We sell ready-built aircraft to long-range FPV pilots and to small firms that build them into their own survey and carrying kits. They need a 9 inch quadcopter, flown by its video picture, that lifts a long-lasting battery and a modest load, and still fits a common carrying case. They strap the battery and load on top themselves.

It flies outdoors in dry air from 0 to 40 °C, and it will be knocked. An owner must be able to replace a damaged rotor support with hand tools, without soldering.

It must take a six-cell battery with an XT60 connector, held by two 20 mm straps. The camera is the 19 mm size with M2 threads in its sides. The video transmitter has a 30.5 x 30.5 mm hole pattern, and its 120 mm antenna an SMA thread. The radio receiver works at 915 MHz.

| Target or limit | Value |
|---|---|
| Yearly volume | 2,000 |
| Propeller diameter | 9 inch (228.6 mm) |
| Battery and load together | 3 kg |
| Peak thrust, each rotor, for a few seconds | 27 N |
| Supply | 22.2 V nominal, 3,550 W at most |
| Mass without battery | 850 g |
| Outline with the propellers turning | 600 x 600 mm at most |
| Height without battery | 120 mm at most |
| Camera tilt, set by hand | 0 to 40° above level |
| Works cost without battery | 280 euros at most |

## Design

I start with the weight in the air. If the aircraft comes out near 1 kg, full load makes it about 4 kg, so each rotor hovers at 9.7 N. Peak thrust of 4 x 27 = 108 N is then 2.8 times the weight. At that thrust the aircraft accelerates so hard that a 3 kg load presses on its deck with about 82 N. The rotor supports must bear 27 N each, and the deck 82 N.

**Where the rotors go**

I place the shafts 217 mm from the centre, on a true square of 307 mm. The discs clear each other by 78 mm and sweep 536 x 536 mm, inside the 600 mm limit. A tighter square is tempting. With only 10 mm between tips, though, the tail corner of the deck would lie about 106 mm from a shaft, inside the 114 mm disc and at blade height. Spreading the front rotors would help the camera's view, but the outline leaves only 32 mm a side for it, and front and rear would need different arms. I keep the square and accept that the front discs begin about 23° off the camera's axis.

One X-shaped plate would be the simplest frame. It would take a blank about 350 mm square, mostly scrap, and one bent end would condemn it all. Four separate arms nest as strips and can be replaced singly. One arm shape serves all corners, turned over for two of them. Its root is forked round the screws that carry the electronics, so it pulls straight out once its own two root screws are undone, the brace on that side is off and the neighbouring stack screw is eased. The ties and tape round the arm are cut first; the motor unscrews from below and stays on its leads.

**Arms, and the price of carbon**

Each arm is 6 mm thick and 14 mm wide. Four 7 mm slots lighten it, saving about 13 g an arm. The weakest section is at the first slot, 143 mm from the shaft: 27 N x 143 mm over 7 x 6²/6 = 42 mm³ gives 92 MPa. Aluminium 7075-T6 bears that about five times over. Stiffness decides the thickness. With the slots taken as running the whole free length, the motor rises about 4 mm at full thrust; a 5 mm arm would let it rise about 7 mm.

Carbon laminate is the obvious rival, at little more than half the density. Thick carbon sheet costs several times as much as aluminium, and the cost aim decides against it. I pay in mass, and in a frame that stays bent after a crash where carbon would spring back.

The roots lie between two 2 mm plates of the same alloy. Screws come up from below into press nuts on the upper plate, so tightening pulls the nuts home. Even if the outer root screw held an arm down alone, it would see about 27 x 209/42 = 134 N, which is little for M3.

The motors' reaction torques push the two arms of each side towards each other. A flat brace under the arms takes this as a strut. Each arm is propped 102 mm out from the plates, so the brace bears 1.5 x 420/102/cos 45°, or about 9 N. Braces, deck and camera plates are phenolic laminate, at about half the weight of aluminium. The 2 mm deck carries the load between standoffs 70 mm apart; 82 N spread over a 60 mm pad gives about 30 MPa beside the strap slots, well within the laminate. All these flat pieces are routed from sheet: 2,000 aircraft a year don't repay press tools, and a router cuts the slots and outlines in one holding.

**Motor and propeller**

A geared motor would add gears and bearings at every corner, so I drive directly. A 31 x 15 mm wound stator at 900 rpm per volt gives 0.0106 N m per ampere. I hold the rotors to 14,000 rpm, where I expect 27 N at 0.42 N m, or 40 A. Hovering fully loaded needs about 0.42 x 9.7/27 = 0.15 N m, against 0.25 N m rated.

I buy stators, magnets and bearings, and turn the base, bell, ring and shaft. Two 5 x 11 x 5 mm bearings sit in the base, 15.5 mm from middle to middle. Thrust passes from the propeller nut down the shaft to a screw and washer under the lower bearing, which bears on a shoulder of the base. The ring is steel, because it carries the magnets' flux.

The propellers have three blades of about 5 inch pitch. They are injection-moulded in glass-filled nylon, in two mirrored moulds, since neighbouring rotors turn opposite ways. Milled blades would cost far more at 8,000 a year.

Blade roots 2.9 mm thick would see some 95 MPa at top speed, too near the 100 MPa or so that this nylon bears when moist. I make them 4.4 mm thick at the hub. Bending then falls from 79 to about 36 MPa and the blade's outward pull from 16 to about 12 MPa, which makes 48 MPa, for some 5 g on the four propellers.

**Power and electronics**

At top speed the motors run at about 80% duty, so the pack gives 4 x 40 x 0.8 = 128 A. The speed controller cuts back above 140 A. A limit of 160 A would be 3,550 W at 22.2 V, but 4,030 W on a fresh pack of 25.2 V; 140 A, if read exactly, holds that to 3,528 W. Loaded hover takes about 14 A a motor at half duty, some 30 A from the pack. The XT60 is sold as a 60 A plug and bears more only in bursts.

The speed controller lies below the flight controller, both on silicone grommets. The stack screws end 40 mm above the floor and the deck's underside is at 45 mm. The straps and the deck's sag need the room between, which settles the 35 mm standoffs. The sides stay open, because the power board needs moving air.

Three leads run along the top of each arm, under ties and tape, and are soldered on the board's edge. The battery leads leave by a notch in the tail. No two leads to the flight controller have the same number of ways, so none can be swapped.

**Nose and tail**

The camera hangs between two side plates on its own M2 screws, whose friction holds the tilt. The nose of the deck is notched for the lens, which gives 63° up before they touch; downwards the lens meets the bottom plate at 41°.

An upright video antenna would reach 144 mm. Leaning back at 32.5° above level it ends at 98 mm. Its jack sits in a moulded polyurethane hood on the two rear standoffs, which gives way in a knock. The receiver lies behind the camera, away from the transmitter.

**Building it**

The arms go between their plates first, then the stack screws, braces and finished motors. Next come the speed controller, with the motor leads soldered from above, the flight controller, radio parts, nose, standoffs and tail. The deck closes the body. Propellers go on last, after a test without them.

**Check against the brief**

Two changes I name here aren't in the model below: carbon for the arms and root plates, which waits for the buyer's answer, and a current limit below 140 A, which waits for the error of the shunts.

- Volume, 2,000: met; routing, turning and moulding all suit it.
- Propeller, 9 inch: met.
- Load, 3 kg: to be tested. Deck stress and motor torque allow it; the root plates, endurance and motor heat are still open.
- Thrust, 27 N: the arms bear it; the thrust itself, the root plates and the propeller at top speed are to be tested. I estimate some 48 MPa at the blade roots, about half of what moist nylon bears; the propellers must be spun above 14,000 rpm behind a guard.
- Supply: the voltage is met, the 3,550 W not yet shown. I expect about 2,840 W at top speed on 22.2 V, but the motors may draw 3,528 W on a fresh pack. The 22 W left must cover some 12 W for the electronics and the error of the current shunts, so that error must be worked out and the limit lowered to suit. The 140 A limit is only 9% above the 128 A I expect at 27 N a rotor, so the thrust must be tested with the lowered limit set. The plug would overheat if peak current were held, and there is no fuse, so the flight controller cuts the pack to 60 A, still twice loaded hover, after a few seconds; a heating test of the plug must settle how many. Pulling the plug is the hard stop, but it hangs between the rear discs: the radio's arming switch must stop the rotors first.
- Mass, 850 g: missed. My parts add up to about 960 g, chiefly because of the aluminium. Carbon arms and root plates, at little more than half the present 230 g, would save about 100 g of the 110 g too many; would the buyer rather pay for those and accept about 860 g, or accept 960 g?
- Outline: met, 536 x 536 mm. The carrying case is open until the buyer names its inside size.
- Height: met, 98 mm.
- Tilt: met, with room at both ends.
- Cost: not costed. Aluminium for carbon, one arm shape and moulded propellers serve it, but parts and labour must be priced against the 280 euros before release, with carbon as well.
- Battery plug, camera, transmitter and antenna: all fit.
- Straps: to be tested. The slots take them, but under the deck 35 mm stack screws would leave them only 2 mm. With a modulus of 7 GPa, and taken as resting freely on its four middle posts, the deck sags by about 2 mm at full thrust, which would press the straps onto the screw ends. I have these screws cut to 32 mm, as the next stock length would end inside the nut, which leaves 2 + 3 - 2 = 3 mm for the strap. One that passes the 2.6 mm slots fits there, but with so little to spare that the sag must be measured under 82 N.
- Arm change without soldering: met.
- 0 to 40 °C: to be tested. The power board relies on the air of flight, so a loaded bench run needs a fan.
- Knocks: not shown. The force of a fall on an arm's tip and on the root plates has to be worked out, then tried in drops.

One more trade-off: the arms ring at roughly 37 Hz. That is below hovering speed, but the flight controller's filters must be tuned for it.

design.py (build123d, millimetres) builds the pieces and their assembly, and ends with product, the parts list, where each made piece names the folder of its shop programs. Its other words: bodies: what moves as one, the first standing still; joins: how the copies of a body hold; joints: a tree, each at 0 in the pose drawn; holds_by: the pair that keeps a setting, or hand, or load; flexible: thin and springy; stops: copies that meet at the end of a range; cables: drawn only; order: each copy with the way it comes from, and how far; show: about six seconds of the product at work; in_place: wound, tied or threaded where it sits; carries: the load of its use; yearly: how many are made in a year; spec: the ratings, loads, sizes and flows of such a product; drives: what moves each axis; tools: tool points with their payload; balances: it walks, flies, swims or balances. Part 1 of 2:

FILE: design.py
"""9 inch FPV quadcopter: braced true-X frame, four 3115 outrunners, two-board stack. The nose points to -y, the aircraft's left is +x."""
import math

from build123d import *


LOW = (Align.CENTER, Align.CENTER, Align.MIN)
HIGH = (Align.CENTER, Align.CENTER, Align.MAX)
M3_CLEAR, M2_CLEAR, M3_WASHER_T, M2_WASHER_T = 3.2, 2.2, 0.5, 0.3

# Heights of the frame, from the floor up
FOOT_H, ARM_T, TOP_T, BRACE_T, STANDOFF_L, BATTERY_PAD_T = 10, 6, 2, 2, 35, 2
BOTTOM_T, CLAMP_T = 2, 2
ARM_Z = FOOT_H
ARM_TOP = ARM_Z + ARM_T
BOTTOM_Z = ARM_Z - BOTTOM_T
CLAMP_TOP = ARM_TOP + CLAMP_T
TOP_Z = ARM_Z + STANDOFF_L

# Arms. Places on an arm are (along it, across it toward its brace)
MOTOR_R, ARM_W, ROOT_W, ROOT_L, GUARD_L = 217, 14, 16, 56, 32
MOTOR_PCD, SHAFT_HOLE_D = 19, 8  # motor face: 4 x M3 on a 19 mm circle
ROOT_SCREWS = [(35, -3), (50, -3.5)]  # the inner one
BRACE_SCREWS = [(154, 6.5), (163, 6.5)]
LUG_W, FORK_W = 11, 3.4
ARM_SLOTS, ARM_SLOT_FROM, ARM_SLOT_L, ARM_SLOT_W, ARM_RIB = 4, 70, 30, 7, 3  # under the motor leads; they lighten the aluminium arm
ROOT_SLOT_AT, ROOT_SLOT_L, ROOT_SLOT_W = (36, 3), 20, 5  # between the plates
FOOT_AT, FOOT_L, FOOT_W, FOOT_R = 133.5, 28, 13, 4
TAPE_AT, TAPE_W, TIES_AT, SLEEVE_AT, SLEEVE_L = 108, 22, (61, 186), 188, 12
# Name, direction of the arm, sense of rotation seen from above, angle at which a blade stands
ROTORS = [("front right", 225, 1, -40), ("front left", 315, -1, 165), ("rear left", 45, 1, 111), ("rear right", 135, -1, 155)]

# Body
STANDOFFS = [(14.5, -75), (14.5, -33), (16.5, 37), (11, 95)]
STANDOFF_D, KNURL_D, KNURL_L, STANDOFF_THREAD, STANDOFF_DRILL = 6, 7.5, 5.5, 8.5, 11
BOARD_PITCH, STACK_Y, VTX_Y = 30.5, 5, 68  # 30.5 x 30.5 mm board pattern
PRESS_NUT_HOLE, PRESS_NUT_H = 4.2, 1.5  # M3 press nut
BATTERY_PAD_W, BATTERY_PAD_L, BATTERY_PAD_R, BATTERY_PAD_Y = 27, 60, 1, 2
TREAD_PITCH, TREAD_W, TREAD_H, TREAD_DRAFT = 3, 1.5, 0.3, 45
BOTTOM_WINDOWS = [(-60, 14, 18), (0, 20, 20), (37, 20, 20), (VTX_Y, 23, 34)]  # y, width, length
STRAP_SLOT_X, STRAP_SLOT_W, STRAP_SLOT_L, STRAP_SLOTS_Y = 18, 2.6, 24, (-16, 19)

# Camera: 19 mm micro size, M2 side screws
CAMERA_W, CAMERA_Y, CAMERA_Z, CAMERA_TILT, CAMERA_FRONT, CAMERA_BACK = 19, -65, 28.5, 16, 5, 10
TILT_RANGE = (-57, 47)  # until the lens meets the plates; it is flown at 0 to 40 degrees above the level
CAMERA_PLATE_T, TAB_L, TAB_PLAY, TABS_Y, RELIEF_R = 2.5, 6, 0.06, (-63, -47), 0.8
SHEET_PLAY = 0.2  # on the outer flank of each tab's slot, for a sheet that comes thick
PINCH = 0.04  # at each end: the camera plates are taller than the standoffs, and the top screws clamp them

# Motor, heights from the arm's top face
BASE_D, BASE_T, VENT_W, VENT_R, VENT_FROM = 30, 4, 7.5, 3, 9
TUBE_D, SHOULDER_D, TUBE_BORE = 14, 15.4, 9.6
BEARING_BORE, BEARING_D, BEARING_W, BEARING_Z = 5, 11, 5, 1  # 685ZZ
STATOR_D, STATOR_H, STATOR_Z, TEETH, END_TURN = 31, 15, 6.5, 12, 1.8
STATOR_TOP = STATOR_Z + STATOR_H
MAGNETS, MAGNET_W, MAGNET_PLAY, FINGER_L, AIR_GAP = 14, 5.5, 0.15, 1.5, 0.2
SPIGOT_END = STATOR_TOP - FINGER_L
BELL_D, RING_BORE, RING_Z, RING_TOP, RING_LEAD, RIM_EDGE = 37, 33.8, 5.5, 23, 0.2, 0.6  # the ring's wall carries the magnets' flux at under 1.7 T
SPIGOT_BORE, BELL_FLOOR, RIM_TOP, RIM_BORE, CONE_TOP, SEAT_D, SEAT_Z = 32, 24, 25.5, 32, 27, 14, 28.5
SPOKES, SPOKE_W, WINDOW_FROM, WINDOW_R = 5, 2.6, 8, 1.6
COLLAR_D, STUB_D, THREAD_Z, SHAFT_TOP, SHAFT_THREAD, SHAFT_DRILL, TIP_HOLE_D, TIP_HOLE_L = 6.8, 4.98, 34.5, 46, 7, 9.5, 2.5, 3
PROP_WASHER_D, PROP_WASHER_T, PROP_WASHER_BORE, PROP_WASHER_EDGE, PROP_NUT_H = 14, 1.2, 5.2, 0.5, 6.8
PRESS, SPIGOT_PRESS, BEARING_PRESS, GLUE_GAP, EDGE = 0.03, 0.06, 0.012, 0.04, 0.3  # the bearing seats are N7
JOURNAL_D, END_FLOAT = 4.99, 0.1  # the bell slides out of its bearings; its screw seats on the shaft and doesn't load the balls
SHAFT_END = BEARING_Z - END_FLOAT

# Propeller 9 x 5 x 3: 5 mm bore, 8 mm hub. Rows: radius, leading edge (y, z), trailing edge (y, z), thickness
PROP_D, TIP_R = 228.6, 3.5
TOP_RPM, THRUST = 14000, 27  # the controller's limit, at the motor's peak torque; newtons a rotor
BLADES, HUB_D, HUB_H, PROP_BORE, HUB_DRAFT, CAMBER, BLADE_EDGE = 3, 16, 8, 5, 1, 0.035, 0.6
POCKETS, POCKET_PCD, POCKET_D, POCKET_DEPTH = 6, 10.4, 3, 6.4  # cored from the hub's underside
BLADE_ROWS = [
    (5, 5.0, 2.2, -4.8, -2.2, 4.6),
    (15, 7.9, 3.1, -6.5, -3.5, 4.0),
    (25, 9.9, 4.3, -9.1, -4.5, 3.2),
    (35, 10.9, 5.1, -10.9, -4.7, 2.6),
    (45, 11.4, 5.2, -11.0, -4.1, 2.2),
    (55, 11.5, 4.7, -10.1, -3.3, 2.0),
    (65, 11.2, 3.8, -8.7, -2.6, 1.8),
    (75, 10.5, 2.8, -7.2, -2.1, 1.6),
    (85, 9.2, 1.7, -5.7, -1.9, 1.5),
    (95, 7.4, 0.6, -4.4, -1.9, 1.3),
    (105, 5.0, -0.5, -3.4, -2.0, 1.2),
    (115, 1.8, -1.5, -2.7, -2.1, 1.0),
]

# Stack
BOARD_T, GROMMET_D, GROMMET_NECK, GROMMET_LONG, GROMMET_SHORT, GROMMET_SQUEEZE = 1.6, 7, 4, 3.4, 3, 0.6
GROMMET_H = GROMMET_LONG + BOARD_T + GROMMET_SHORT
ESC_W, ESC_L, ESC_ROW_L, FC_W, BOARD_R = 46, 39.5, 31.6, 39, 4
ESC_TAB_W, ESC_NOSE, ESC_TAIL = 23, 24.5, 32  # tabs for the harness and for the battery leads
STACK_MIDDLE = CLAMP_TOP + PRESS_NUT_H + GROMMET_H  # where the grommets' long ends meet
ESC_Z, FC_Z, STACK_TOP = STACK_MIDDLE - GROMMET_LONG - BOARD_T, STACK_MIDDLE + GROMMET_LONG, STACK_MIDDLE + GROMMET_H
# Terminals, from the middle of each board
PHASE_PAD_X, PHASE_PITCH, BATTERY_TERMINAL_X, BATTERY_TERMINAL_Y = 20.8, 5.3, 6.5, 28.5
HARNESS_X, CAMERA_PLUG_X, RECEIVER_PLUG_X, TAIL_PLUG_X = 3, -7, -7, -7
PLUG_PITCH, PLUG_Z, PLUG_NOSE, PLUG_GRIP, MOUTH_SETBACK = 1, 1.5, 1.4, 2.2, 0.7  # JST SH plugs
CAPACITOR_D, CAPACITOR_L, CAPACITOR_Y, CAPACITOR_PITCH, CAPACITOR_HOLE_Y, CAPACITOR_HOLE_D = 10, 20, 28, 5, 20, 1
VTX_W, VTX_SPACER, VTX_H, VTX_LEDGE, VTX_PLUG_X = 36, 3, 9, 4, -8.2
VTX_Z = ARM_Z + VTX_SPACER
RECEIVER_W, RECEIVER_L, RECEIVER_H, RECEIVER_X, RECEIVER_Y = 11, 18, 4, 2.5, -38  # behind the camera, far from the transmitter
MMCX_D, MMCX_L, UFL_D, UFL_L = 2.4, 3, 2, 1.2  # MMCX and U.FL: what goes into the socket

# Tail
SLEEVE_D, HOLDER_W, HOLDER_FRONT, HOLDER_BACK, HOLDER_TOP, HOLDER_WALL, HOLDER_MOUTH = 11.6, 26, 97, 113, 38, 2.4, 8.8
HOOD_DRAFT, SLEEVE_DRAFT, BORE_DRAFT = 1.5, 1, 0.5
MOUTH_DRAFT = 4  # between the sleeves, where core and cavity shut on each other
JACK_HOLE_D, WHIP_HOLE_D, WHIP_SLIT_W = 4.4, 4.3, 1.6
ANTENNA_Y, ANTENNA_Z, ANTENNA_RISE, SMA_D, SMA_PITCH = 109.5, 28, 32.5, 6.35, 0.706  # SMA, 1/4-36
FLANGE_L, FLANGE_W, FLANGE_T, FLANGE_PITCH, JACK_TOP, JACK_TAIL, SMA_GRIP = 16, 7, 1.6, 12.2, 9, 7, 4.5  # SMA two-hole flange
STEM_D, NECK_AT, CAP_AT, CAP_D, CAP_L = 3.6, 90, 99, 21.5, 17
WHIP_Y, WHIP_Z, WHIP_D, WHIP_FROM, WHIP_TO = 107, 15, 4.5, -16, 82
PLUG_W, PLUG_T, PLUG_L, SHEATH_L, PIN_PITCH, PLUG_AT, PLUG_OFF = 16, 8.2, 16, 10, 7.2, 44, 8  # XT60H
LEAD_D, LEAD_PITCH, BATTERY_LEAD_D, WIRE_D, COAX_D = 2.3, 2.4, 4.4, 0.8, 1.2


def outline(corners):
    """A face through corners (x, y, radius)."""
    with BuildSketch(mode=Mode.PRIVATE) as shape:
        with BuildLine():
            FilletPolyline([c[:2] for c in corners], radius=[c[2] for c in corners], close=True)
        make_face()
    face = shape.face()
    return face if face.normal_at().Z > 0 else -face


def both_sides(corners):
    """Corners at +x, continued by their mirror images."""
    return corners + [(-x, y, r) for x, y, r in reversed(corners) if x]


def pairs(places):
    return [(side * x, y) for x, y in places for side in (-1, 1)]


def pattern(y):
    """The four screws of a board whose middle lies at y."""
    return pairs([(BOARD_PITCH / 2, y + way * BOARD_PITCH / 2) for way in (-1, 1)])


def on_arm(rotor, along, across=0.0):
    """x and y of a place on that rotor's arm."""
    turn, side = math.radians(rotor[1]), -rotor[2]
    return along * math.cos(turn) - side * across * math.sin(turn), along * math.sin(turn) + side * across * math.cos(turn)


def on_arms(places):
    return [on_arm(rotor, *place) for rotor in ROTORS for place in places]


def turned(profile):
    """A body of revolution about z from (radius, z) corners."""
    with BuildPart(mode=Mode.PRIVATE) as body:
        with BuildSketch(Plane.XZ):
            with BuildLine():
                Polyline(profile, close=True)
            make_face()
        revolve(axis=Axis.Z)
    return body.part


def tab_slots():
    """Slots for the camera plates' tabs, with a relief in each corner; their ends and inner flanks locate the plates."""
    width, length, inset = CAMERA_PLATE_T + TAB_PLAY + SHEET_PLAY, TAB_L + TAB_PLAY, 1.3 * RELIEF_R
    with BuildSketch(mode=Mode.PRIVATE) as slots:
        with Locations(pairs([((CAMERA_W + CAMERA_PLATE_T + SHEET_PLAY) / 2, y) for y in TABS_Y])):
            Rectangle(width, length)
            with GridLocations(width - inset, length - inset, 2, 2):
                Circle(RELIEF_R)
    return slots.sketch


# ---------------------------------------------------------------- frame


def make_arm():
    half, root = ARM_W / 2, ROOT_W / 2
    lug_from, lug_to = BRACE_SCREWS[0][0] - 3.5, BRACE_SCREWS[1][0] + 3.5
    inner = [(root + 0.2, root, 1), (ROOT_L, root, 20), (ROOT_L + 5, half, 20)]
    lug = [(lug_from - 5, half, 5), (lug_from, LUG_W, 4), (lug_to, LUG_W, 4), (lug_to + 5, half, 5)]
    pad = [(MOTOR_R - 17, half, 8), (MOTOR_R - 8, 13.8, 4.5), (MOTOR_R, 10, 4), (MOTOR_R + 7, 13.2, 6), (MOTOR_R + 21, 7.6, 30)]
    with BuildPart() as arm:
        with BuildSketch():
            add(outline([(0.2, 0, 1), *inner, *lug, *pad, (MOTOR_R + GUARD_L, 0, 2.5), *[(x, -y, r) for x, y, r in reversed(inner + pad)]]))
            add(outline([(MOTOR_R + 12, -6.5, 1.6), (MOTOR_R + 27, 0, 2.6), (MOTOR_R + 12, 6.5, 1.6)]), mode=Mode.SUBTRACT)
            with Locations([(ARM_SLOT_FROM + ARM_SLOT_L / 2 + k * (ARM_SLOT_L + ARM_RIB), 0) for k in range(ARM_SLOTS)]):
                SlotOverall(ARM_SLOT_L, ARM_SLOT_W, mode=Mode.SUBTRACT)
            with Locations(ROOT_SLOT_AT):
                SlotOverall(ROOT_SLOT_L, ROOT_SLOT_W, mode=Mode.SUBTRACT)
            # One arm serves all corners: its root is forked round the front and the rear stack screw, and pulls out past them
            for way in (-1, 1):
                along, across = (BOARD_PITCH + way * STACK_Y) / math.sqrt(2), -way * STACK_Y / math.sqrt(2)
                with Locations((along / 2, across)):
                    SlotCenterToCenter(along, FORK_W, mode=Mode.SUBTRACT)
        extrude(amount=ARM_T)
        with Locations(*ROOT_SCREWS, *BRACE_SCREWS):
            Hole(M3_CLEAR / 2)
        with Locations((MOTOR_R, 0)):
            Hole(SHAFT_HOLE_D / 2)
            with PolarLocations(MOTOR_PCD / 2, 4, 45):
                Hole(M3_CLEAR / 2)
    return arm.part


def make_brace():
    screws = [on_arm(ROTORS[2], *place) for place in BRACE_SCREWS]
    end = [(106.5, 103.5, 3), (120.5, 117, 4), (125.5, 110, 4), (115.5, 42, 100)]
    with BuildPart() as brace:
        with BuildSketch():
            add(outline(end + [(x, -y, r) for x, y, r in reversed(end)]))
            for way in (-1, 1):
                add(outline([(115.6, way * 66, 0.8), (120.4, way * 98, 0.8), (115.6, way * 98, 0.8)]), mode=Mode.SUBTRACT)
        extrude(amount=BRACE_T)
        with Locations([(x, way * y) for x, y in screws for way in (-1, 1)]):
            Hole(M3_CLEAR / 2)
    return brace.part


def make_bottom_plate():
    ears = [(*on_arm(rotor, ROOT_L - 1, way * side * 8.5), 4) for rotor, way in ((ROTORS[1], -1), (ROTORS[2], 1)) for side in (1, -1)]
    edge = [(6.5, -73, 4), (11.5, -79.5, 3), (19.5, -79.5, 4), (19.5, -31.5, 5), *ears[:2], (22, -10, 10), (22, 10, 10), *ears[2:],
            (21, 33, 5), (19.5, 88, 5), (15.5, 100, 4)]
    with BuildPart() as plate:
        with BuildSketch():
            add(outline(both_sides(edge)))
            add(tab_slots(), mode=Mode.SUBTRACT)
            for y, width, length in BOTTOM_WINDOWS:
                with Locations((0, y)):
                    RectangleRounded(width, length, 4, mode=Mode.SUBTRACT)
        extrude(amount=BOTTOM_T)
        with Locations(*pairs(STANDOFFS), *on_arms(ROOT_SCREWS), *pattern(STACK_Y), *pattern(VTX_Y)):
            Hole(M3_CLEAR / 2)
    return plate.part


def make_clamp_plate():
    half = ROOT_W / 2 + 0.5
    corners = []
    for rotor in ROTORS:
        corners += [(*on_arm(rotor, along, across * -rotor[2]), r) for along, across, r in ((ROOT_L, -half, 4), (ROOT_L, half, 4), (half, half, 15))]
    with BuildPart() as plate:
        with BuildSketch():
            add(outline(corners))
            Circle(7, mode=Mode.SUBTRACT)
        extrude(amount=CLAMP_T)
        with Locations(*on_arms(ROOT_SCREWS), *pattern(STACK_Y)):
            Hole(PRESS_NUT_HOLE / 2)
    return plate.part


def make_top_plate():
    edge = [(8, -50, 2), (8, -69, 6), (11.5, -79, 3), (18, -79, 3.5), (18, -39, 4), (22, -32, 4), (22, 33, 4), (20.5, 40, 4), (18, 43, 4), (14.5, 79, 3),
            (16, 82, 3), (15, 99.5, 3.5), (7.5, 99.5, 3), (6, 89, 3)]
    with BuildPart() as plate:
        with BuildSketch():
            add(outline(both_sides(edge)))
            add(outline(both_sides([(8.5, 42, 2), (1.8, 74, 1.6)])), mode=Mode.SUBTRACT)
            add(tab_slots(), mode=Mode.SUBTRACT)
            with Locations(pairs([(STRAP_SLOT_X, y) for y in STRAP_SLOTS_Y])):
                SlotOverall(STRAP_SLOT_L, STRAP_SLOT_W, rotation=90, mode=Mode.SUBTRACT)
        extrude(amount=TOP_T)
        with Locations(pairs(STANDOFFS)):
            Hole(M3_CLEAR / 2)
        # Spare place for a flanged antenna jack
        with Locations((0, 82)):
            Hole(4.2)
            with Locations(pairs([(7.2, 0)])):
                Hole(M2_CLEAR / 2)
    return plate.part


def make_camera_plate():
    def tabs(z, way):
        """Both tabs of one edge, with a relief in the shoulder beside each flank."""
        half, wide, deep = TAB_L / 2, 2 * RELIEF_R + 0.1, RELIEF_R + 0.3
        flank = [(half, TOP_T - PINCH, 0.5), (half, -deep, RELIEF_R), (half + wide, -deep, RELIEF_R), (half + wide, 0, 0.2)]
        return [(y + u, z + way * v, r) for y in TABS_Y for u, v, r in [(-u, v, r) for u, v, r in reversed(flank)] + flank]

    low, high = ARM_Z - PINCH, TOP_Z + PINCH
    back = [(-39, low, 1), (-39, 13, 1), (-48, 15, 3), (-47, 23, 5), (-39, 34, 6), (-39, high, 1)]
    front = [(-69.5, high, 0.5), (-69.5, 39, 4), (-71, 34, 4), (-71, 23, 4), (-69.5, 18, 4), (-69.5, low, 0.5)]
    with BuildPart() as plate:
        with BuildSketch():
            add(outline(tabs(low, -1) + back + tabs(high, 1)[::-1] + front))
        extrude(amount=CAMERA_PLATE_T)
        with Locations((CAMERA_Y, CAMERA_Z), (CAMERA_Y + 10, CAMERA_Z + 3.5)):
            Hole(M2_CLEAR / 2)
    return plate.part


def make_standoff():
    waist, end, far = STANDOFF_D / 2, KNURL_D / 2, STANDOFF_L
    half = [(0, 0), (end - EDGE, 0), (end, EDGE), (end, KNURL_L), (waist, KNURL_L)]
    with BuildPart() as standoff:
        add(turned(half + [(r, far - z) for r, z in reversed(half)]))
        for face in (Plane.XY, Plane.XY.offset(far).reverse()):
            with Locations(face):
                add(tapped_hole(STANDOFF_THREAD, STANDOFF_DRILL), mode=Mode.SUBTRACT)
    return standoff.part


def tapped_hole(thread, drill):
    """A blind M3 hole going up from z = 0, with its tap drill and the drill's point."""
    return turned([(0, 0), (1.5, 0), (1.5, thread), (1.25, thread), (1.25, drill), (0, drill + 0.75)])


def make_battery_pad():
    columns, rows = BATTERY_PAD_W // TREAD_PITCH, BATTERY_PAD_L // TREAD_PITCH
    with BuildPart() as pip:
        with BuildSketch():
            Rectangle(TREAD_W, TREAD_W, rotation=45)
        extrude(amount=TREAD_H, taper=TREAD_DRAFT)
    with BuildPart() as pad:
        with BuildSketch():
            RectangleRounded(BATTERY_PAD_W, BATTERY_PAD_L, BATTERY_PAD_R)
        extrude(amount=BATTERY_PAD_T - TREAD_H)
        with Locations((0, 0, BATTERY_PAD_T - TREAD_H)):
            with GridLocations(TREAD_PITCH, TREAD_PITCH, columns, rows):
                add(pip.part)
    return pad.part


def make_landing_pad():
    with BuildPart() as pad:
        with BuildSketch():
            RectangleRounded(FOOT_L, FOOT_W, FOOT_R)
        extrude(amount=FOOT_H)
    return pad.part


def antenna_plane():
    """The holder's sloping face: z runs up the video antenna."""
    rise = math.radians(ANTENNA_RISE)
    return Plane((0, ANTENNA_Y, ANTENNA_Z), x_dir=(1, 0, 0), z_dir=(0, math.cos(rise), math.sin(rise)))


def holder_hood(wall=0.0):
    """The hood, with a ledge that keeps the jack's flange from turning; with a wall, the room inside it, which narrows to a mouth between the sleeves."""
    half, back = HOLDER_W / 2 - wall, HOLDER_BACK - wall
    front = [(HOLDER_MOUTH / 2, HOLDER_FRONT), (half, HOLDER_FRONT + 6)] if wall else [(half, HOLDER_FRONT)]
    with BuildPart(mode=Mode.PRIVATE) as hood:
        with BuildSketch(Plane.XY.offset(ARM_Z)):
            Polygon(*front, (half, back), (-half, back), *[(-x, y) for x, y in reversed(front)], align=None)
        extrude(amount=HOLDER_TOP - wall - ARM_Z, taper=HOOD_DRAFT)
        with BuildSketch(antenna_plane().offset(-wall)):
            with Locations((0, HOLDER_W if wall else FLANGE_W / 2 + 0.1)):
                Rectangle(2 * HOLDER_W, 2 * HOLDER_W, align=(Align.CENTER, Align.MAX))
        extrude(amount=HOLDER_W, mode=Mode.SUBTRACT)
        lean = math.radians(MOUTH_DRAFT)
        split(bisect_by=Plane((0, HOLDER_FRONT, ARM_Z), z_dir=(0, math.cos(lean), -math.sin(lean))))
    return hood.part


def sleeve_bore():
    """Cored from both ends; it grips the standoff's knurls."""
    end = KNURL_D / 2
    waist = end - STANDOFF_L / 2 * math.tan(math.radians(BORE_DRAFT))
    return turned([(0, 0), (end, 0), (waist, STANDOFF_L / 2), (end, STANDOFF_L), (0, STANDOFF_L)])


def jack_holes(length=HOLDER_W):
    """For the jack's tail and its two screws. They are cored level from behind, and so are oblong in the sloping wall."""
    rise, middle = math.radians(ANTENNA_RISE), antenna_plane().offset(-HOLDER_WALL / 2).origin
    with BuildPart(mode=Mode.PRIVATE) as holes:
        with BuildSketch(Plane.XZ.offset(1.5 * HOLDER_WALL - middle.Y)):
            for x, d in ((-FLANGE_PITCH / 2, M2_CLEAR), (0, JACK_HOLE_D), (FLANGE_PITCH / 2, M2_CLEAR)):
                with Locations((x, middle.Z)):
                    SlotOverall(d * math.cos(rise) + HOLDER_WALL * math.sin(rise), d, rotation=90)
        extrude(amount=-length)
    return holes.part


def whip_slit():
    """In the left wall: the whip goes in with its lead hanging down through it, and is then turned."""
    with BuildPart(mode=Mode.PRIVATE) as slit:
        with BuildSketch(Plane.YZ):
            Polygon((WHIP_Y - WHIP_SLIT_W / 2 - 0.2, ARM_Z), (WHIP_Y + WHIP_SLIT_W / 2 + 0.2, ARM_Z), (WHIP_Y + WHIP_SLIT_W / 2, WHIP_Z), (WHIP_Y - WHIP_SLIT_W / 2, WHIP_Z), align=None)
        extrude(amount=HOLDER_W / 2)
    return slit.part


def make_antenna_holder():
    """A hood for the antenna jack, open in front and below, on two sleeves."""
    with BuildPart() as holder:
        add(holder_hood())
        add(holder_hood(HOLDER_WALL), mode=Mode.SUBTRACT)
        with Locations([(x, y, ARM_Z) for x, y in pairs(STANDOFFS[3:])]):
            Cone(SLEEVE_D / 2, SLEEVE_D / 2 - STANDOFF_L * math.tan(math.radians(SLEEVE_DRAFT)), STANDOFF_L, align=LOW)
            add(sleeve_bore(), mode=Mode.SUBTRACT)
        add(jack_holes(), mode=Mode.SUBTRACT)
        add(whip_slit(), mode=Mode.SUBTRACT)
        with Locations((0, WHIP_Y, WHIP_Z)):
            Cylinder(WHIP_HOLE_D / 2, HOLDER_W, rotation=(0, 90, 0), mode=Mode.SUBTRACT)
    return holder.part


# ---------------------------------------------------------------- motor and propeller


def make_motor_base():
    seat, bore, tube, lead = (BEARING_D - BEARING_PRESS) / 2, TUBE_BORE / 2, TUBE_D / 2 - GLUE_GAP / 2, EDGE
    lower, upper = BEARING_Z + BEARING_W, STATOR_TOP - BEARING_W
    with BuildPart() as base:
        add(turned([(seat + lead, 0), (BASE_D / 2 - EDGE, 0), (BASE_D / 2, EDGE), (BASE_D / 2, BASE_T - EDGE), (BASE_D / 2 - EDGE, BASE_T), (SHOULDER_D / 2, BASE_T),
                    (SHOULDER_D / 2, STATOR_Z), (tube, STATOR_Z), (tube, STATOR_TOP - lead), (tube - lead, STATOR_TOP), (seat + lead, STATOR_TOP), (seat, STATOR_TOP - lead),
                    (seat, upper), (bore, upper), (bore, lower), (seat, lower), (seat, lead)]))
        with BuildSketch():
            with PolarLocations(VENT_FROM + BASE_D / 4, 4):
                RectangleRounded(BASE_D / 2, VENT_W, VENT_R)
            with PolarLocations(MOTOR_PCD / 2, 4, 45):
                Circle(1.5)
        extrude(amount=BASE_T, mode=Mode.SUBTRACT)
    return base.part


def bell_windows():
    with BuildSketch(mode=Mode.PRIVATE) as windows:
        Circle(RIM_BORE / 2)
        Circle(WINDOW_FROM, mode=Mode.SUBTRACT)
        with PolarLocations(BELL_D / 4, SPOKES):
            Rectangle(BELL_D / 2, SPOKE_W, mode=Mode.SUBTRACT)
        fillet(windows.vertices(), WINDOW_R)
    return windows.sketch


def make_bell_top():
    bore, spigot, rim = BEARING_BORE / 2, (RING_BORE + SPIGOT_PRESS) / 2, BELL_D / 2
    with BuildPart() as bell:
        add(turned([(bore, BELL_FLOOR + EDGE), (bore + EDGE, BELL_FLOOR), (SPIGOT_BORE / 2, BELL_FLOOR), (SPIGOT_BORE / 2, SPIGOT_END), (spigot - EDGE, SPIGOT_END),
                    (spigot, SPIGOT_END + EDGE), (spigot, RING_TOP), (rim - EDGE, RING_TOP), (rim, RING_TOP + EDGE), (rim, RIM_TOP - RIM_EDGE), (rim - RIM_EDGE, RIM_TOP),
                    (RIM_BORE / 2, RIM_TOP), (SEAT_D / 2, CONE_TOP), (SEAT_D / 2, SEAT_Z - EDGE), (SEAT_D / 2 - EDGE, SEAT_Z), (bore, SEAT_Z)]))
        extrude(bell_windows(), amount=SEAT_Z, dir=(0, 0, 1), mode=Mode.SUBTRACT)
        # Each magnet seats in a notch of the spigot; the fingers between the notches set the pole pitch
        with BuildSketch(Plane.XY.offset(SPIGOT_END)):
            with PolarLocations(SPIGOT_BORE / 2, MAGNETS):
                Rectangle(BELL_D - SPIGOT_BORE, MAGNET_W + MAGNET_PLAY)
        extrude(amount=FINGER_L, mode=Mode.SUBTRACT)
    return bell.part


def make_flux_ring():
    inner, outer = RING_BORE / 2, BELL_D / 2
    with BuildPart() as ring:
        add(turned([(inner, RING_Z), (outer, RING_Z), (outer, RING_TOP - EDGE), (outer - EDGE, RING_TOP), (inner + RING_LEAD, RING_TOP), (inner, RING_TOP - RING_LEAD)]))
    return ring.part


def make_shaft():
    journal, collar, seat, stub = JOURNAL_D / 2, COLLAR_D / 2, (BEARING_BORE + PRESS) / 2, STUB_D / 2
    with BuildPart() as shaft:
        add(turned([(0, SHAFT_END), (journal - EDGE, SHAFT_END), (journal, SHAFT_END + EDGE), (journal, STATOR_TOP), (collar, STATOR_TOP), (collar, BELL_FLOOR), (seat, BELL_FLOOR),
                    (seat, SEAT_Z - 0.5), (stub, SEAT_Z - 0.2), (stub, SHAFT_TOP - 0.5), (stub - 0.5, SHAFT_TOP), (TIP_HOLE_D / 2, SHAFT_TOP), (TIP_HOLE_D / 2, SHAFT_TOP - TIP_HOLE_L),
                    (0, SHAFT_TOP - TIP_HOLE_L - 0.75)]))
        with Locations((0, 0, SHAFT_END)):
            add(tapped_hole(SHAFT_THREAD, SHAFT_DRILL), mode=Mode.SUBTRACT)
    return shaft.part


def make_propeller_washer():
    with BuildPart() as washer:
        Cylinder(PROP_WASHER_D / 2, PROP_WASHER_T, align=LOW)
        chamfer(washer.edges().sort_by(Axis.Z)[-1], PROP_WASHER_EDGE)
        Hole(PROP_WASHER_BORE / 2)
    return washer.part


def make_stator_core():
    with BuildPart() as core:
        with BuildSketch(Plane.XY.offset(STATOR_Z)):
            Circle(STATOR_D / 2)
            Circle(STATOR_D / 2 - 1, mode=Mode.SUBTRACT)
            with PolarLocations(STATOR_D / 2, TEETH, 180 / TEETH):
                Rectangle(4, 1.8, mode=Mode.SUBTRACT)
            with PolarLocations(11.5, TEETH):
                Rectangle(7, 2.4)
            Circle(8.7)
            Circle(TUBE_D / 2, mode=Mode.SUBTRACT)
        extrude(amount=STATOR_H)
    return core.part


def make_winding():
    with BuildPart() as coil:
        for r, width in ((9, 4.4), (14, 6.8)):
            with BuildSketch(Plane((r, 0, STATOR_Z + STATOR_H / 2), x_dir=(0, 1, 0), z_dir=(1, 0, 0))):
                RectangleRounded(width, STATOR_H + 2 * END_TURN, 1.7)
        loft()
        with Locations((11.5, 0, STATOR_Z)):
            Box(7, 2.4, STATOR_H, align=LOW, mode=Mode.SUBTRACT)
    with BuildPart() as winding:
        with PolarLocations(0, TEETH):
            add(coil.part)
        # The wires that cross from coil to coil
        add(turned([(8, STATOR_Z - 1.2), (9.6, STATOR_Z - 1.2), (9.6, STATOR_Z - 0.2), (8, STATOR_Z - 0.2)]))
    return winding.part


def make_magnet():
    with BuildPart() as magnet:
        with BuildSketch(Plane.XY.offset(STATOR_Z)):
            Circle((RING_BORE - GLUE_GAP) / 2)
            Circle(STATOR_D / 2 + AIR_GAP, mode=Mode.SUBTRACT)
            Rectangle(RING_BORE, MAGNET_W, align=(Align.MIN, Align.CENTER), mode=Mode.INTERSECT)
        extrude(amount=STATOR_H)
    return magnet.part


def camber_point(row, u):
    """y and z of a blade's middle line, from its leading (u = 0) to its trailing edge (u = 1)."""
    _, y0, z0, y1, z1, _ = row
    return y0 + (y1 - y0) * u, z0 + (z1 - z0) * u + 4 * CAMBER * (y0 - y1) * u * (1 - u)


def blade_section(row):
    steps = [0, 0.03, 0.1, 0.22, 0.4, 0.6, 0.8, 1]
    sides = []
    for way in (1, -1):
        points = []
        for u in steps:
            y, z = camber_point(row, u)
            points.append(Vector(row[0], y, z + way * (BLADE_EDGE + (row[5] - BLADE_EDGE) * 2.6 * math.sqrt(u) * (1 - u)) / 2))
        sides.append(Edge.make_spline(points, parameters=[math.sqrt(u) for u in steps]))
    return Face(Wire([sides[0], Edge.make_line(sides[0] @ 1, sides[1] @ 1), sides[1], Edge.make_line(sides[1] @ 0, sides[0] @ 0)]))


def hub_pockets():
    with BuildPart(mode=Mode.PRIVATE) as pockets:
        with BuildSketch(Plane.XY.offset(-HUB_H / 2)):
            with PolarLocations(POCKET_PCD / 2, POCKETS):
                Circle(POCKET_D / 2)
        extrude(amount=POCKET_DEPTH, taper=HUB_DRAFT)
    return pockets.part


def make_propeller_ccw(bore=PROP_BORE):
    rim = HUB_D / 2 - HUB_H / 2 * math.tan(math.radians(HUB_DRAFT))
    with BuildPart() as blade:
        loft([blade_section(row) for row in BLADE_ROWS])
        with BuildSketch():
            with Locations((PROP_D / 2 - TIP_R, 0)):
                Rectangle(3 * TIP_R, 4 * TIP_R, align=(Align.MIN, Align.CENTER))
                Circle(TIP_R, mode=Mode.SUBTRACT)
        extrude(amount=HUB_H, both=True, mode=Mode.SUBTRACT)
    with BuildPart() as propeller:
        add(turned([(0, -HUB_H / 2), (rim, -HUB_H / 2), (HUB_D / 2, 0), (rim, HUB_H / 2), (0, HUB_H / 2)]))
        with PolarLocations(0, BLADES):
            add(blade.part)
        add(hub_pockets(), mode=Mode.SUBTRACT)
        if bore:
            Hole(bore / 2)
    return propeller.part


def make_propeller_cw():
    with BuildPart() as propeller:
        add(make_propeller_ccw())
        mirror(about=Plane.XZ, mode=Mode.REPLACE)
    return propeller.part


# ---------------------------------------------------------------- boards


def make_speed_controller():
    tab = ESC_TAB_W / 2
    corner = [(ESC_W / 2, ESC_ROW_L / 2, 1), (BOARD_PITCH / 2 + 2.5, ESC_L / 2, BOARD_R), (tab, ESC_L / 2, 1)]
    with BuildPart() as board:
        with BuildSketch():
            add(outline(both_sides([(tab, -ESC_NOSE, 1), *[(x, -y, r) for x, y, r in reversed(corner)], *corner, (tab, ESC_TAIL, 1)])))
        extrude(amount=BOARD_T)
        with Locations(pattern(0)):
            Hole(GROMMET_NECK / 2)
        with Locations(pairs([(CAPACITOR_PITCH / 2, CAPACITOR_HOLE_Y)])):
            Hole(CAPACITOR_HOLE_D / 2)
    return board.part


def make_flight_controller():
    with BuildPart() as board:
        with BuildSketch():
            RectangleRounded(FC_W, FC_W, BOARD_R)
        extrude(amount=BOARD_T)
        with Locations(pattern(0)):
            Hole(GROMMET_NECK / 2)
    return board.part


# ---------------------------------------------------------------- bought parts


def make_screw(d, length, head_d, head_h, key, button):
    """ISO 7380 button head or ISO 4762 cap screw."""
    with BuildPart() as screw:
        with BuildSketch(Plane.XZ):
            with BuildLine():
                Polyline((head_d / 2, 0.25), (head_d / 2, 0), (d / 2, 0), (d / 2, 0.3 - length), (d / 2 - 0.3, -length), (0, -length), (0, head_h), (key * 0.62, head_h))
                if button:
                    RadiusArc((key * 0.62, head_h), (head_d / 2, 0.25), head_d / 2)
                else:
                    Polyline((key * 0.62, head_h), (head_d / 2 - 0.25, head_h), (head_d / 2, head_h - 0.25), (head_d / 2, 0.25))
            make_face()
        revolve(axis=Axis.Z)
        with BuildSketch(Plane.XY.offset(head_h)):
            RegularPolygon(key / 2, 6, major_radius=False)
        extrude(amount=-0.6 * head_h, mode=Mode.SUBTRACT)
    return screw.part


def make_button_screw(length):
    return make_screw(3, length, 5.7, 1.65, 2, True)


def make_nut(d, flats, height, crown=0.0, flange=0.0, flange_h=0.0):
    """A hexagon nut; crown is the collar of a nylon insert."""
    with BuildPart() as nut:
        with BuildSketch():
            RegularPolygon(flats / 2, 6, major_radius=False)
        extrude(amount=height)
        if crown:
            add(turned([(0, height), (0.48 * flats, height), (0.48 * flats, height + 0.6 * crown), (0.4 * flats, height + crown), (0, height + crown)]))
        if flange:
            add(turned([(0, 0), (flange / 2, 0), (flange / 2, flange_h), (flats / 2 - 0.2, 2 * flange_h), (0, 2 * flange_h)]))
        Hole(d / 2)
    return nut.part


def make_ring(bore, d, height):
    with BuildPart() as ring:
        Cylinder(d / 2, height, align=LOW)
        Hole(bore / 2)
    return ring.part


def make_press_nut():
    with BuildPart() as nut:
        Cylinder(3.15, PRESS_NUT_H, align=LOW)
        Cylinder(PRESS_NUT_HOLE / 2, 0.9, align=HIGH)
        Hole(1.5)
    return nut.part


def make_grommet():
    flange, neck, groove = GROMMET_D / 2, GROMMET_NECK / 2, GROMMET_LONG + BOARD_T
    with BuildPart() as grommet:
        add(turned([(1.5, 0), (flange, 0), (flange, GROMMET_LONG), (neck, GROMMET_LONG), (neck, groove), (flange, groove), (flange, GROMMET_H), (1.5, GROMMET_H)]))
        fillet([e for e in grommet.edges().filter_by(GeomType.CIRCLE) if e.radius > neck], 0.5)
    return grommet.part


def make_capacitor():
    """It hangs under the speed controller's rear tab and floats with it; its legs are sleeved up to the board."""
    z, hole = ESC_Z - CAPACITOR_D / 2, STACK_Y + CAPACITOR_HOLE_Y
    with BuildPart() as capacitor:
        with BuildSketch(Plane.XZ.offset(-CAPACITOR_Y)):
            with Locations((0, z)):
                Circle(CAPACITOR_D / 2)
        extrude(amount=-CAPACITOR_L)
        fillet(capacitor.edges().filter_by(GeomType.CIRCLE), 0.6)
        for x, _ in pairs([(CAPACITOR_PITCH / 2, 0)]):
            with BuildLine() as leg:
                FilletPolyline((x, CAPACITOR_Y + 1, z), (x, hole, z), (x, hole, ESC_Z), radius=2)
            with BuildSketch(Plane(leg.line @ 0, z_dir=leg.line % 0)):
                Circle(0.7)
            sweep()
            with Locations((x, hole, ESC_Z)):
                Cylinder(0.4, BOARD_T + 0.5, align=LOW)
    return capacitor.part


def plug_nose(ways, play=0.0):
    """The keyed part of a JST SH plug that goes into its socket."""
    with BuildPart(mode=Mode.PRIVATE) as nose:
        Box(ways * PLUG_PITCH + 0.5 + play, 1.2 + play, PLUG_NOSE + play, align=HIGH)
        chamfer(nose.edges().filter_by(Axis.Z).group_by(Axis.Y)[-1], 0.3)
    return nose.part


def make_signal_plug(ways):
    """z runs from the socket's mouth out along the wires."""
    with BuildPart() as plug:
        Box(ways * PLUG_PITCH + 2, 2 * PLUG_Z, PLUG_GRIP, align=LOW)
        add(plug_nose(ways))
        with Locations((0, 0, PLUG_GRIP)):
            with GridLocations(PLUG_PITCH, 0, ways, 1):
                Cylinder(WIRE_D / 2, PLUG_GRIP / 2, align=HIGH, mode=Mode.SUBTRACT)
    return plug.part


def make_coax_plug(d, length, width, height):
    """A right-angled coaxial snap plug; z runs out of its socket."""
    with BuildPart() as plug:
        Box(width, width, height, align=LOW)
        chamfer(plug.edges().filter_by(Axis.Z), 0.4)
        Cylinder(d / 2, length, align=HIGH)
    return plug.part


def facing(x, y, z, way):
    """A socket's mouth that looks along y."""
    return Plane((x, y, z), x_dir=(-way, 0, 0), z_dir=(0, way, 0)).location


def make_camera_body():
    """z looks forward; x is the tilt axis."""
    with BuildPart() as body:
        with BuildSketch(Plane.XY.offset(-CAMERA_BACK)):
            RectangleRounded(CAMERA_W, CAMERA_W, 2)
        extrude(amount=CAMERA_BACK + CAMERA_FRONT)
        chamfer(body.faces().sort_by(Axis.Z)[-1].edges(), 0.8)
        with Locations([Plane((x, 0, 0), z_dir=(x, 0, 0)) for x in (-CAMERA_W / 2, CAMERA_W / 2)]):
            Cylinder(1, 4, align=HIGH, mode=Mode.SUBTRACT)
        with Locations(CAMERA_SOCKET):
            add(plug_nose(3, 0.04), mode=Mode.SUBTRACT)
    return body.part


def make_camera_lens():
    steps = [(0, 0), (7.5, 0), (7.5, 2.5), (6, 2.5), (6, 4), (7, 4), (7, 8), (8.7, 9.5), (8.7, 13.5), (8.2, 14), (7.6, 14), (3, 13), (2.6, 13.4), (1.8, 13.2), (0, 13.6)]
    with BuildPart() as lens:
        add(turned([(r, CAMERA_FRONT + z) for r, z in steps]))
        # Flutes of the lock ring
        with BuildSketch(Plane.XY.offset(CAMERA_FRONT)):
            with PolarLocations(7.7, 24):
                Circle(0.6)
        extrude(amount=2.5, mode=Mode.SUBTRACT)
    return lens.part


def make_video_transmitter():
    with BuildPart() as unit:
        with BuildSketch():
            RectangleRounded(VTX_W, VTX_W, 2.5)
        extrude(amount=BOARD_T)
        # Heat sink, clear of the corner nuts: a stepped cover on the right, fins on the left
        with BuildSketch():
            with Locations(((VTX_LEDGE - 1) / 2, 0)):
                RectangleRounded(VTX_W - 1 - VTX_LEDGE, BOARD_PITCH - 9, 1)
            RectangleRounded(BOARD_PITCH - 9, VTX_W - 2, 1)
        extrude(amount=VTX_H)
        with Locations((VTX_LEDGE - VTX_W / 2, 0, VTX_H)):
            Box(4, VTX_W, 2, align=HIGH, mode=Mode.SUBTRACT)
        with Locations((6, 0, VTX_H)):
            with GridLocations(3, 0, 7, 1):
                Box(1.8, VTX_W, 2.5, align=HIGH, mode=Mode.SUBTRACT)
        # Channel lamps on the ledge
        with Locations(((VTX_LEDGE - VTX_W) / 2, 0, BOARD_T)):
            with GridLocations(0, 2.4, 1, 8):
                Box(1.6, 1, 0.6, align=LOW)
        with Locations(pattern(0)):
            Hole(M3_CLEAR / 2)
        with Locations(VTX_SOCKET):
            add(plug_nose(4, 0.04), mode=Mode.SUBTRACT)
        with Locations(MMCX_SOCKET):
            Cylinder(MMCX_D / 2, MMCX_L, align=HIGH, mode=Mode.SUBTRACT)
    return unit.part


def make_receiver():
    with BuildPart() as receiver:
        with BuildSketch(Plane.XZ):
            RectangleRounded(RECEIVER_W, RECEIVER_H, 1, align=(Align.CENTER, Align.MIN))
        extrude(amount=RECEIVER_L / 2, both=True)
        with Locations(UFL_SOCKET):
            Cylinder(UFL_D / 2, UFL_L, align=HIGH, mode=Mode.SUBTRACT)
    return receiver.part


def make_whip_antenna():
    """Along z: base, wire and tip cap."""
    base, cap = HOLDER_W / 2 + 3, WHIP_TO - 16
    with BuildPart() as whip:
        add(turned([(0, WHIP_FROM), (1.2, WHIP_FROM), (WHIP_D / 2, WHIP_FROM + 1.5), (WHIP_D / 2, base), (1.2, base + 2), (1.2, cap), (2, cap + 1), (2, WHIP_TO - 1), (1.2, WHIP_TO), (0, WHIP_TO)]))
    return whip.part


def make_antenna_jack():
    """Its flange lies on the holder; two screws take the torque of fitting the antenna."""
    with BuildPart() as jack:
        with BuildSketch():
            RectangleRounded(FLANGE_L, FLANGE_W, 2)
            with GridLocations(FLANGE_PITCH, 0, 2, 1):
                Circle(M2_CLEAR / 2, mode=Mode.SUBTRACT)
        extrude(amount=FLANGE_T)
        add(turned([(0, -JACK_TAIL), (1.2, -JACK_TAIL), (2, 1.5 - JACK_TAIL), (2, 0), (SMA_D / 2, 0), (SMA_D / 2, JACK_TOP), (0, JACK_TOP)]))
    return jack.part


def make_video_antenna():
    stem, cap, top, nut_top = STEM_D / 2, CAP_D / 2, CAP_AT + CAP_L, JACK_TOP + 2
    with BuildPart() as antenna:
        with BuildSketch(Plane.XY.offset(JACK_TOP - SMA_GRIP)):
            RegularPolygon(4, 6, major_radius=False)
        extrude(amount=SMA_GRIP + 2)
        add(turned([(0, nut_top), (3, nut_top), (2.6, nut_top + 6), (stem, nut_top + 7), (stem, NECK_AT + 1.5), (4.5, NECK_AT + 1.5), (4.5, NECK_AT), (5.5, NECK_AT), (6, CAP_AT),
                    (cap - 1.2, CAP_AT), (cap - 1.2, CAP_AT + 0.5), (cap - 0.8, CAP_AT + 0.5), (cap - 0.8, CAP_AT), (cap, CAP_AT), (cap, top), (0, top)]))
        fillet(antenna.edges().group_by(Axis.Z)[-1], 2.5)
        Cylinder(SMA_D / 2, JACK_TOP, align=LOW, mode=Mode.SUBTRACT)
    return antenna.part


def plug_section(grow):
    """The keyed outline of an XT60."""
    w, t = PLUG_W / 2 + grow, PLUG_T / 2 + grow
    return outline([(-w, -t, 0.5), (w - 2.6, -t, 0.5), (w, 2.6 - t, 0.5), (w, t - 2.6, 0.5), (w - 2.6, t, 0.5), (-w, t, 0.5)])


def make_plug_body():
    with BuildPart() as plug:
        extrude(plug_section(0), amount=PLUG_L)
        with BuildSketch(Plane.XY.offset(PLUG_L)):
            add(plug_section(-0.8))
        extrude(amount=-PLUG_L / 2, mode=Mode.SUBTRACT)
        with Locations([(-1, y, 4) for y in (-PLUG_T / 2, PLUG_T / 2)]):
            Box(10, 0.8, 5, mode=Mode.SUBTRACT)
        with Locations(pairs([(PIN_PITCH / 2, 0)])):
            Hole(1.75)
    return plug.part


def make_plug_pin():
    with BuildPart() as pin:
        add(turned([(0, -4), (2.2, -4), (2.2, 0), (1.75, 0), (1.75, PLUG_L - 2), (1, PLUG_L - 1), (0, PLUG_L - 1)]))
    return pin.part


def make_plug_sheath():
    with BuildPart() as sheath:
        for z, grow in ((0, 0.3), (-SHEATH_L, -0.4)):
            with BuildSketch(Plane.XY.offset(z)):
                add(plug_section(grow))
        loft()
        # On each face, a tongue that laps over the plug and three grip grooves
        for side in (-1, 1):
            with BuildSketch(Plane.XZ.offset(side * PLUG_T / 2)):
                Trapezoid(7, 1.8, 40, align=(Align.CENTER, Align.MIN))
            extrude(amount=side * 0.3)
            with Locations([(-1, side * PLUG_T / 2, z) for z in (-2.5, -4, -5.5)]):
                Box(7, 0.7, 0.7, mode=Mode.SUBTRACT)
        with Locations(pairs([(PIN_PITCH / 2, 0)])):
            Hole(BATTERY_LEAD_D / 2 + 0.1)
    return sheath.part

def make_wrap(width, thickness, rise, head=False):
    """A band round an arm and the three leads on it, which lie rise above the arm."""
    half, top = ARM_W / 2, ARM_T + rise + LEAD_D
    leads = LEAD_PITCH + LEAD_D / 2
    with BuildPart() as wrap:
        with BuildSketch(Plane.YZ) as inside:
            Polygon((-half, 0), (half, 0), (half, ARM_T), (leads, top), (-leads, top), (-half, ARM_T), align=None)
        with BuildSketch(Plane.YZ):
            offset(inside.sketch_local, thickness)
            add(inside.sketch_local, mode=Mode.SUBTRACT)
        extrude(wrap.pending_faces[-1], amount=width / 2, both=True)
        if head:
            with Locations((0, half + thickness / 2, ARM_T / 2)):
                Box(4.5, 3.5, 4.5, align=(Align.CENTER, Align.MIN, Align.CENTER))
    return wrap.part


def make_lead_sleeve():
    wide = 2 * LEAD_PITCH + LEAD_D + 0.2
    with BuildPart() as sleeve:
        for grow, mode in ((0.8, Mode.ADD), (0, Mode.SUBTRACT)):
            for x, high in ((0, LEAD_D + 0.4), (SLEEVE_L, 3.2)):
                with BuildSketch(Plane.YZ.offset(x)):
                    with Locations((0, 0.4 + high / 2)):
                        RectangleRounded(wide + grow, high + grow, 1.1 + grow / 2)
            loft(mode=mode)
    return sleeve.part


# ---------------------------------------------------------------- places

FLIP = Rot(180, 0, 0)
CAMERA_PLACE = Pos(0, CAMERA_Y, CAMERA_Z) * Rot(90 - CAMERA_TILT, 0, 0)
ANTENNA_PLACE = antenna_plane().location
PLUG_PLACE = ANTENNA_PLACE * Pos(0, -PLUG_OFF, PLUG_AT + SHEATH_L)


def along_arm(rotor, along, z):
    return Pos(*on_arm(rotor, along), z) * Rot(0, 0, rotor[1])


def at_height(places, z):
    return [Pos(x, y, z) for x, y in places]


ARM_PLACES = [along_arm(r, 0, ARM_Z) * (Pos(0, 0, ARM_T) * FLIP if r[2] > 0 else Location()) for r in ROTORS]
STATOR_PLACES = [along_arm(r, MOTOR_R, ARM_TOP) for r in ROTORS]
ROTOR_PLACES = [Pos(*on_arm(r, MOTOR_R), ARM_TOP) * Rot(0, 0, r[3]) for r in ROTORS]
BEARINGS_Z = (BEARING_Z, STATOR_TOP - BEARING_W)
CAMERA_SOCKET, VTX_SOCKET = Pos(0, 0, -CAMERA_BACK) * Rot(0, 180, 0), facing(VTX_PLUG_X, 1 - VTX_W / 2, VTX_H / 2, -1)
MMCX_SOCKET, UFL_SOCKET = facing(0, VTX_W / 2 - 1, 4, 1), Pos(0, 3 - RECEIVER_L / 2, RECEIVER_H)
VTX_PLACE, RECEIVER_PLACE = Pos(0, VTX_Y, VTX_Z), Pos(RECEIVER_X, RECEIVER_Y, ARM_Z)
ESC_PLUG_Z, FC_PLUG_Z = ESC_Z + BOARD_T + PLUG_Z, FC_Z + BOARD_T + PLUG_Z
FC_FRONT, FC_REAR, ESC_FRONT = (STACK_Y + way * (reach - MOUTH_SETBACK) for way, reach in ((-1, FC_W / 2), (1, FC_W / 2), (-1, ESC_NOSE)))
HARNESS_PLUGS = [facing(HARNESS_X, ESC_FRONT, ESC_PLUG_Z, -1), facing(HARNESS_X, FC_FRONT, FC_PLUG_Z, -1)]
CAMERA_PLUGS = [facing(CAMERA_PLUG_X, FC_FRONT, FC_PLUG_Z, -1), CAMERA_PLACE * CAMERA_SOCKET]
TAIL_PLUGS = [facing(TAIL_PLUG_X, FC_REAR, FC_PLUG_Z, 1), VTX_PLACE * VTX_SOCKET]
RECEIVER_PLUG = facing(RECEIVER_PLUG_X, FC_FRONT, FC_Z - PLUG_Z, -1) * Rot(0, 0, 180)
VIDEO_PLUG, WHIP_PLUG = VTX_PLACE * MMCX_SOCKET, RECEIVER_PLACE * UFL_SOCKET
JACK_SCREWS = [ANTENNA_PLACE * Pos(x, 0, 0) for x, _ in pairs([(FLANGE_PITCH / 2, 0)])]

if __name__ == "__main__":
    arm, brace, camera_plate, standoff, landing_pad = make_arm(), make_brace(), make_camera_plate(), make_standoff(), make_landing_pad()
    base, core, winding, bell, ring, shaft, magnet = make_motor_base(), make_stator_core(), make_winding(), make_bell_top(), make_flux_ring(), make_shaft(), make_magnet()
    propeller_ccw, propeller_cw, prop_washer = make_propeller_ccw(), make_propeller_cw(), make_propeller_washer()
    inner_ring, outer_ring = make_ring(BEARING_BORE, 6.9, BEARING_W), make_ring(7.3, BEARING_D, BEARING_W)
    screw_6, screw_8, screw_10, screw_12, screw_14 = (make_button_screw(length) for length in (6, 8, 10, 12, 14))
    stack_screw, camera_screw, jack_screw = make_button_screw(32), make_screw(2, 6, 3.8, 2, 1.5, False), make_screw(2, 8, 3.8, 2, 1.5, False)
    jack_nut, locknut, prop_nut, press_nut = make_nut(2, 4, 1.6), make_nut(3, 5.5, 2.4, crown=1.6), make_nut(5, 8, 5, crown=PROP_NUT_H - 5, flange=11.8, flange_h=0.8), make_press_nut()
    washer, camera_washer, spacer, grommet, pin = make_ring(M3_CLEAR, 7, M3_WASHER_T), make_ring(M2_CLEAR, 5, M2_WASHER_T), make_ring(M3_CLEAR, 5, VTX_SPACER), make_grommet(), make_plug_pin()
    tape, root_tie, motor_tie, sleeve = make_wrap(TAPE_W, 0.3, 0.1), make_wrap(2.5, 1, 1.5, head=True), make_wrap(2.5, 1, 0.6, head=True), make_lead_sleeve()
    plug_3, plug_4, plug_5, plug_8 = (make_signal_plug(ways) for ways in (3, 4, 5, 8))
    camera_sides = [CAMERA_PLACE * Rot(0, side * 90, 0) * Pos(0, 0, CAMERA_W / 2 + CAMERA_PLATE_T) for side in (-1, 1)]
    assembly = Compound(children=[
        Pos(0, 0, BOTTOM_Z) * make_bottom_plate(),  # Bottom plate-1
        *[place * arm for place in ARM_PLACES],  # Arm
        Pos(0, 0, ARM_TOP) * make_clamp_plate(),  # Clamp plate-1
        *[place * press_nut for place in at_height(on_arms(ROOT_SCREWS) + pattern(STACK_Y), CLAMP_TOP)],  # Press nut
        *[place * FLIP * screw_12 for place in at_height(on_arms(ROOT_SCREWS), BOTTOM_Z)],  # Arm screw
        *[Pos(0, 0, ARM_Z - BRACE_T) * Rot(0, 0, turn) * brace for turn in (0, 180)],  # Brace
        *[place * screw_14 for place in at_height(on_arms(BRACE_SCREWS), ARM_TOP)],  # Brace screw
        *[place * FLIP * locknut for place in at_height(on_arms(BRACE_SCREWS), ARM_Z - BRACE_T)],  # Brace nut
        *[place * standoff for place in at_height(pairs(STANDOFFS), ARM_Z)],  # Standoff
        *[place * FLIP * screw_8 for place in at_height(pairs(STANDOFFS), BOTTOM_Z)],  # Bottom screw
        Pos(0, 0, TOP_Z) * make_top_plate(),  # Top plate-1
        *[place * screw_8 for place in at_height(pairs(STANDOFFS), TOP_Z + TOP_T)],  # Top screw
        Pos(0, BATTERY_PAD_Y, TOP_Z + TOP_T) * make_battery_pad(),  # Battery pad-1
        *[along_arm(r, FOOT_AT, 0) * landing_pad for r in ROTORS],  # Landing pad
        *[place * base for place in STATOR_PLACES],  # Motor base
        *[place * core for place in STATOR_PLACES],  # Stator core
        *[place * winding for place in STATOR_PLACES],  # Winding
        *[place * Pos(0, 0, z) * outer_ring for place in STATOR_PLACES for z in BEARINGS_Z],  # Bearing outer ring
        *[place * Pos(0, 0, z) * inner_ring for place in ROTOR_PLACES for z in BEARINGS_Z],  # Bearing inner ring
        *[place * Rot(0, 0, 45 + 90 * k) * Pos(MOTOR_PCD / 2, 0, -ARM_T) * FLIP * screw_10 for place in STATOR_PLACES for k in range(4)],  # Motor screw
        *[place * shaft for place in ROTOR_PLACES],  # Shaft
        *[place * bell for place in ROTOR_PLACES],  # Bell top
        *[place * ring for place in ROTOR_PLACES],  # Flux ring
        *[place * Rot(0, 0, k * 360 / MAGNETS) * magnet for place in ROTOR_PLACES for k in range(MAGNETS)],  # Magnet
        *[place * Pos(0, 0, SHAFT_END - M3_WASHER_T) * washer for place in ROTOR_PLACES],  # Shaft washer
        *[place * Pos(0, 0, SHAFT_END - M3_WASHER_T) * FLIP * screw_6 for place in ROTOR_PLACES],  # Shaft screw
        *[place * Pos(0, 0, SEAT_Z + HUB_H / 2) * propeller_ccw for place in ROTOR_PLACES[0::2]],  # Propeller CCW
        *[place * Pos(0, 0, SEAT_Z + HUB_H / 2) * propeller_cw for place in ROTOR_PLACES[1::2]],  # Propeller CW
        *[place * Pos(0, 0, SEAT_Z + HUB_H) * prop_washer for place in ROTOR_PLACES],  # Propeller washer
        *[place * Pos(0, 0, SEAT_Z + HUB_H + PROP_WASHER_T) * prop_nut for place in ROTOR_PLACES],  # Propeller nut
        *[place * FLIP * stack_screw for place in at_height(pattern(STACK_Y), BOTTOM_Z)],  # Stack screw
        *[place * FLIP * grommet for place in at_height(pattern(STACK_Y), STACK_MIDDLE)],  # Grommet
        *[place * grommet for place in at_height(pattern(STACK_Y), STACK_MIDDLE)],  # Grommet
        *[place * locknut for place in at_height(pattern(STACK_Y), STACK_TOP - GROMMET_SQUEEZE)],  # Stack nut
        Pos(0, STACK_Y, ESC_Z) * make_speed_controller(),  # Speed controller-1
        Pos(0, STACK_Y, FC_Z) * make_flight_controller(),  # Flight controller-1
        Location() * make_capacitor(),  # Capacitor-1
        *[Plane.YZ.offset(x).location * camera_plate for x in (-CAMERA_W / 2 - CAMERA_PLATE_T, CAMERA_W / 2)],  # Camera plate
        CAMERA_PLACE * make_camera_body(),  # Camera body-1
        CAMERA_PLACE * make_camera_lens(),  # Camera lens-1
        *[place * camera_washer for place in camera_sides],  # Camera washer
        *[place * Pos(0, 0, M2_WASHER_T) * camera_screw for place in camera_sides],  # Camera screw
        RECEIVER_PLACE * make_receiver(),  # Receiver-1
        *[place * FLIP * screw_12 for place in at_height(pattern(VTX_Y), BOTTOM_Z)],  # Transmitter screw
        *[place * spacer for place in at_height(pattern(VTX_Y), ARM_Z)],  # Transmitter spacer
        VTX_PLACE * make_video_transmitter(),  # Video transmitter-1
        *[place * locknut for place in at_height(pattern(VTX_Y), VTX_Z + BOARD_T)],  # Transmitter nut
        *[place * plug_8 for place in HARNESS_PLUGS],  # Harness plug
        *[place * plug_3 for place in CAMERA_PLUGS],  # Camera plug
        *[place * plug_4 for place in TAIL_PLUGS],  # Tail plug
        RECEIVER_PLUG * plug_5,  # Receiver plug-1
        VIDEO_PLUG * make_coax_plug(MMCX_D, MMCX_L, 3.6, 4),  # Video plug-1
        WHIP_PLUG * make_coax_plug(UFL_D, UFL_L, 2.8, 1.4),  # Whip plug-1
        Location() * make_antenna_holder(),  # Antenna holder-1
        ANTENNA_PLACE * make_antenna_jack(),  # Antenna jack-1
        *[place * Pos(0, 0, FLANGE_T) * jack_screw for place in JACK_SCREWS],  # Jack screw
        *[place * Pos(0, 0, -HOLDER_WALL) * FLIP * jack_nut for place in JACK_SCREWS],  # Jack nut
        ANTENNA_PLACE * make_video_antenna(),  # Video antenna-1
        Pos(0, WHIP_Y, WHIP_Z) * Rot(0, 90, 0) * make_whip_antenna(),  # Whip antenna-1
        PLUG_PLACE * make_plug_body(),  # Battery plug-1
        PLUG_PLACE * make_plug_sheath(),  # Plug sheath-1
        *[PLUG_PLACE * place * pin for place in at_height(pairs([(PIN_PITCH / 2, 0)]), 0)],  # Plug pin
        *[place * Pos(TAPE_AT, 0, 0) * tape for place in [along_arm(r, 0, ARM_Z) for r in ROTORS]],  # Tape wrap
        *[along_arm(r, TIES_AT[0], ARM_Z) * Rot(0, 0, 180 * (r[2] > 0)) * root_tie for r in ROTORS],  # Root tie
        *[along_arm(r, TIES_AT[1], ARM_Z) * Rot(0, 0, 180 * (r[2] > 0)) * motor_tie for r in ROTORS],  # Motor tie
        *[along_arm(r, SLEEVE_AT, ARM_TOP) * sleeve for r in ROTORS],  # Lead sleeve
    ])


# ---------------------------------------------------------------- product


def copies(name, count, first=1):
    return [f"{name}-{first + k}" for k in range(count)]
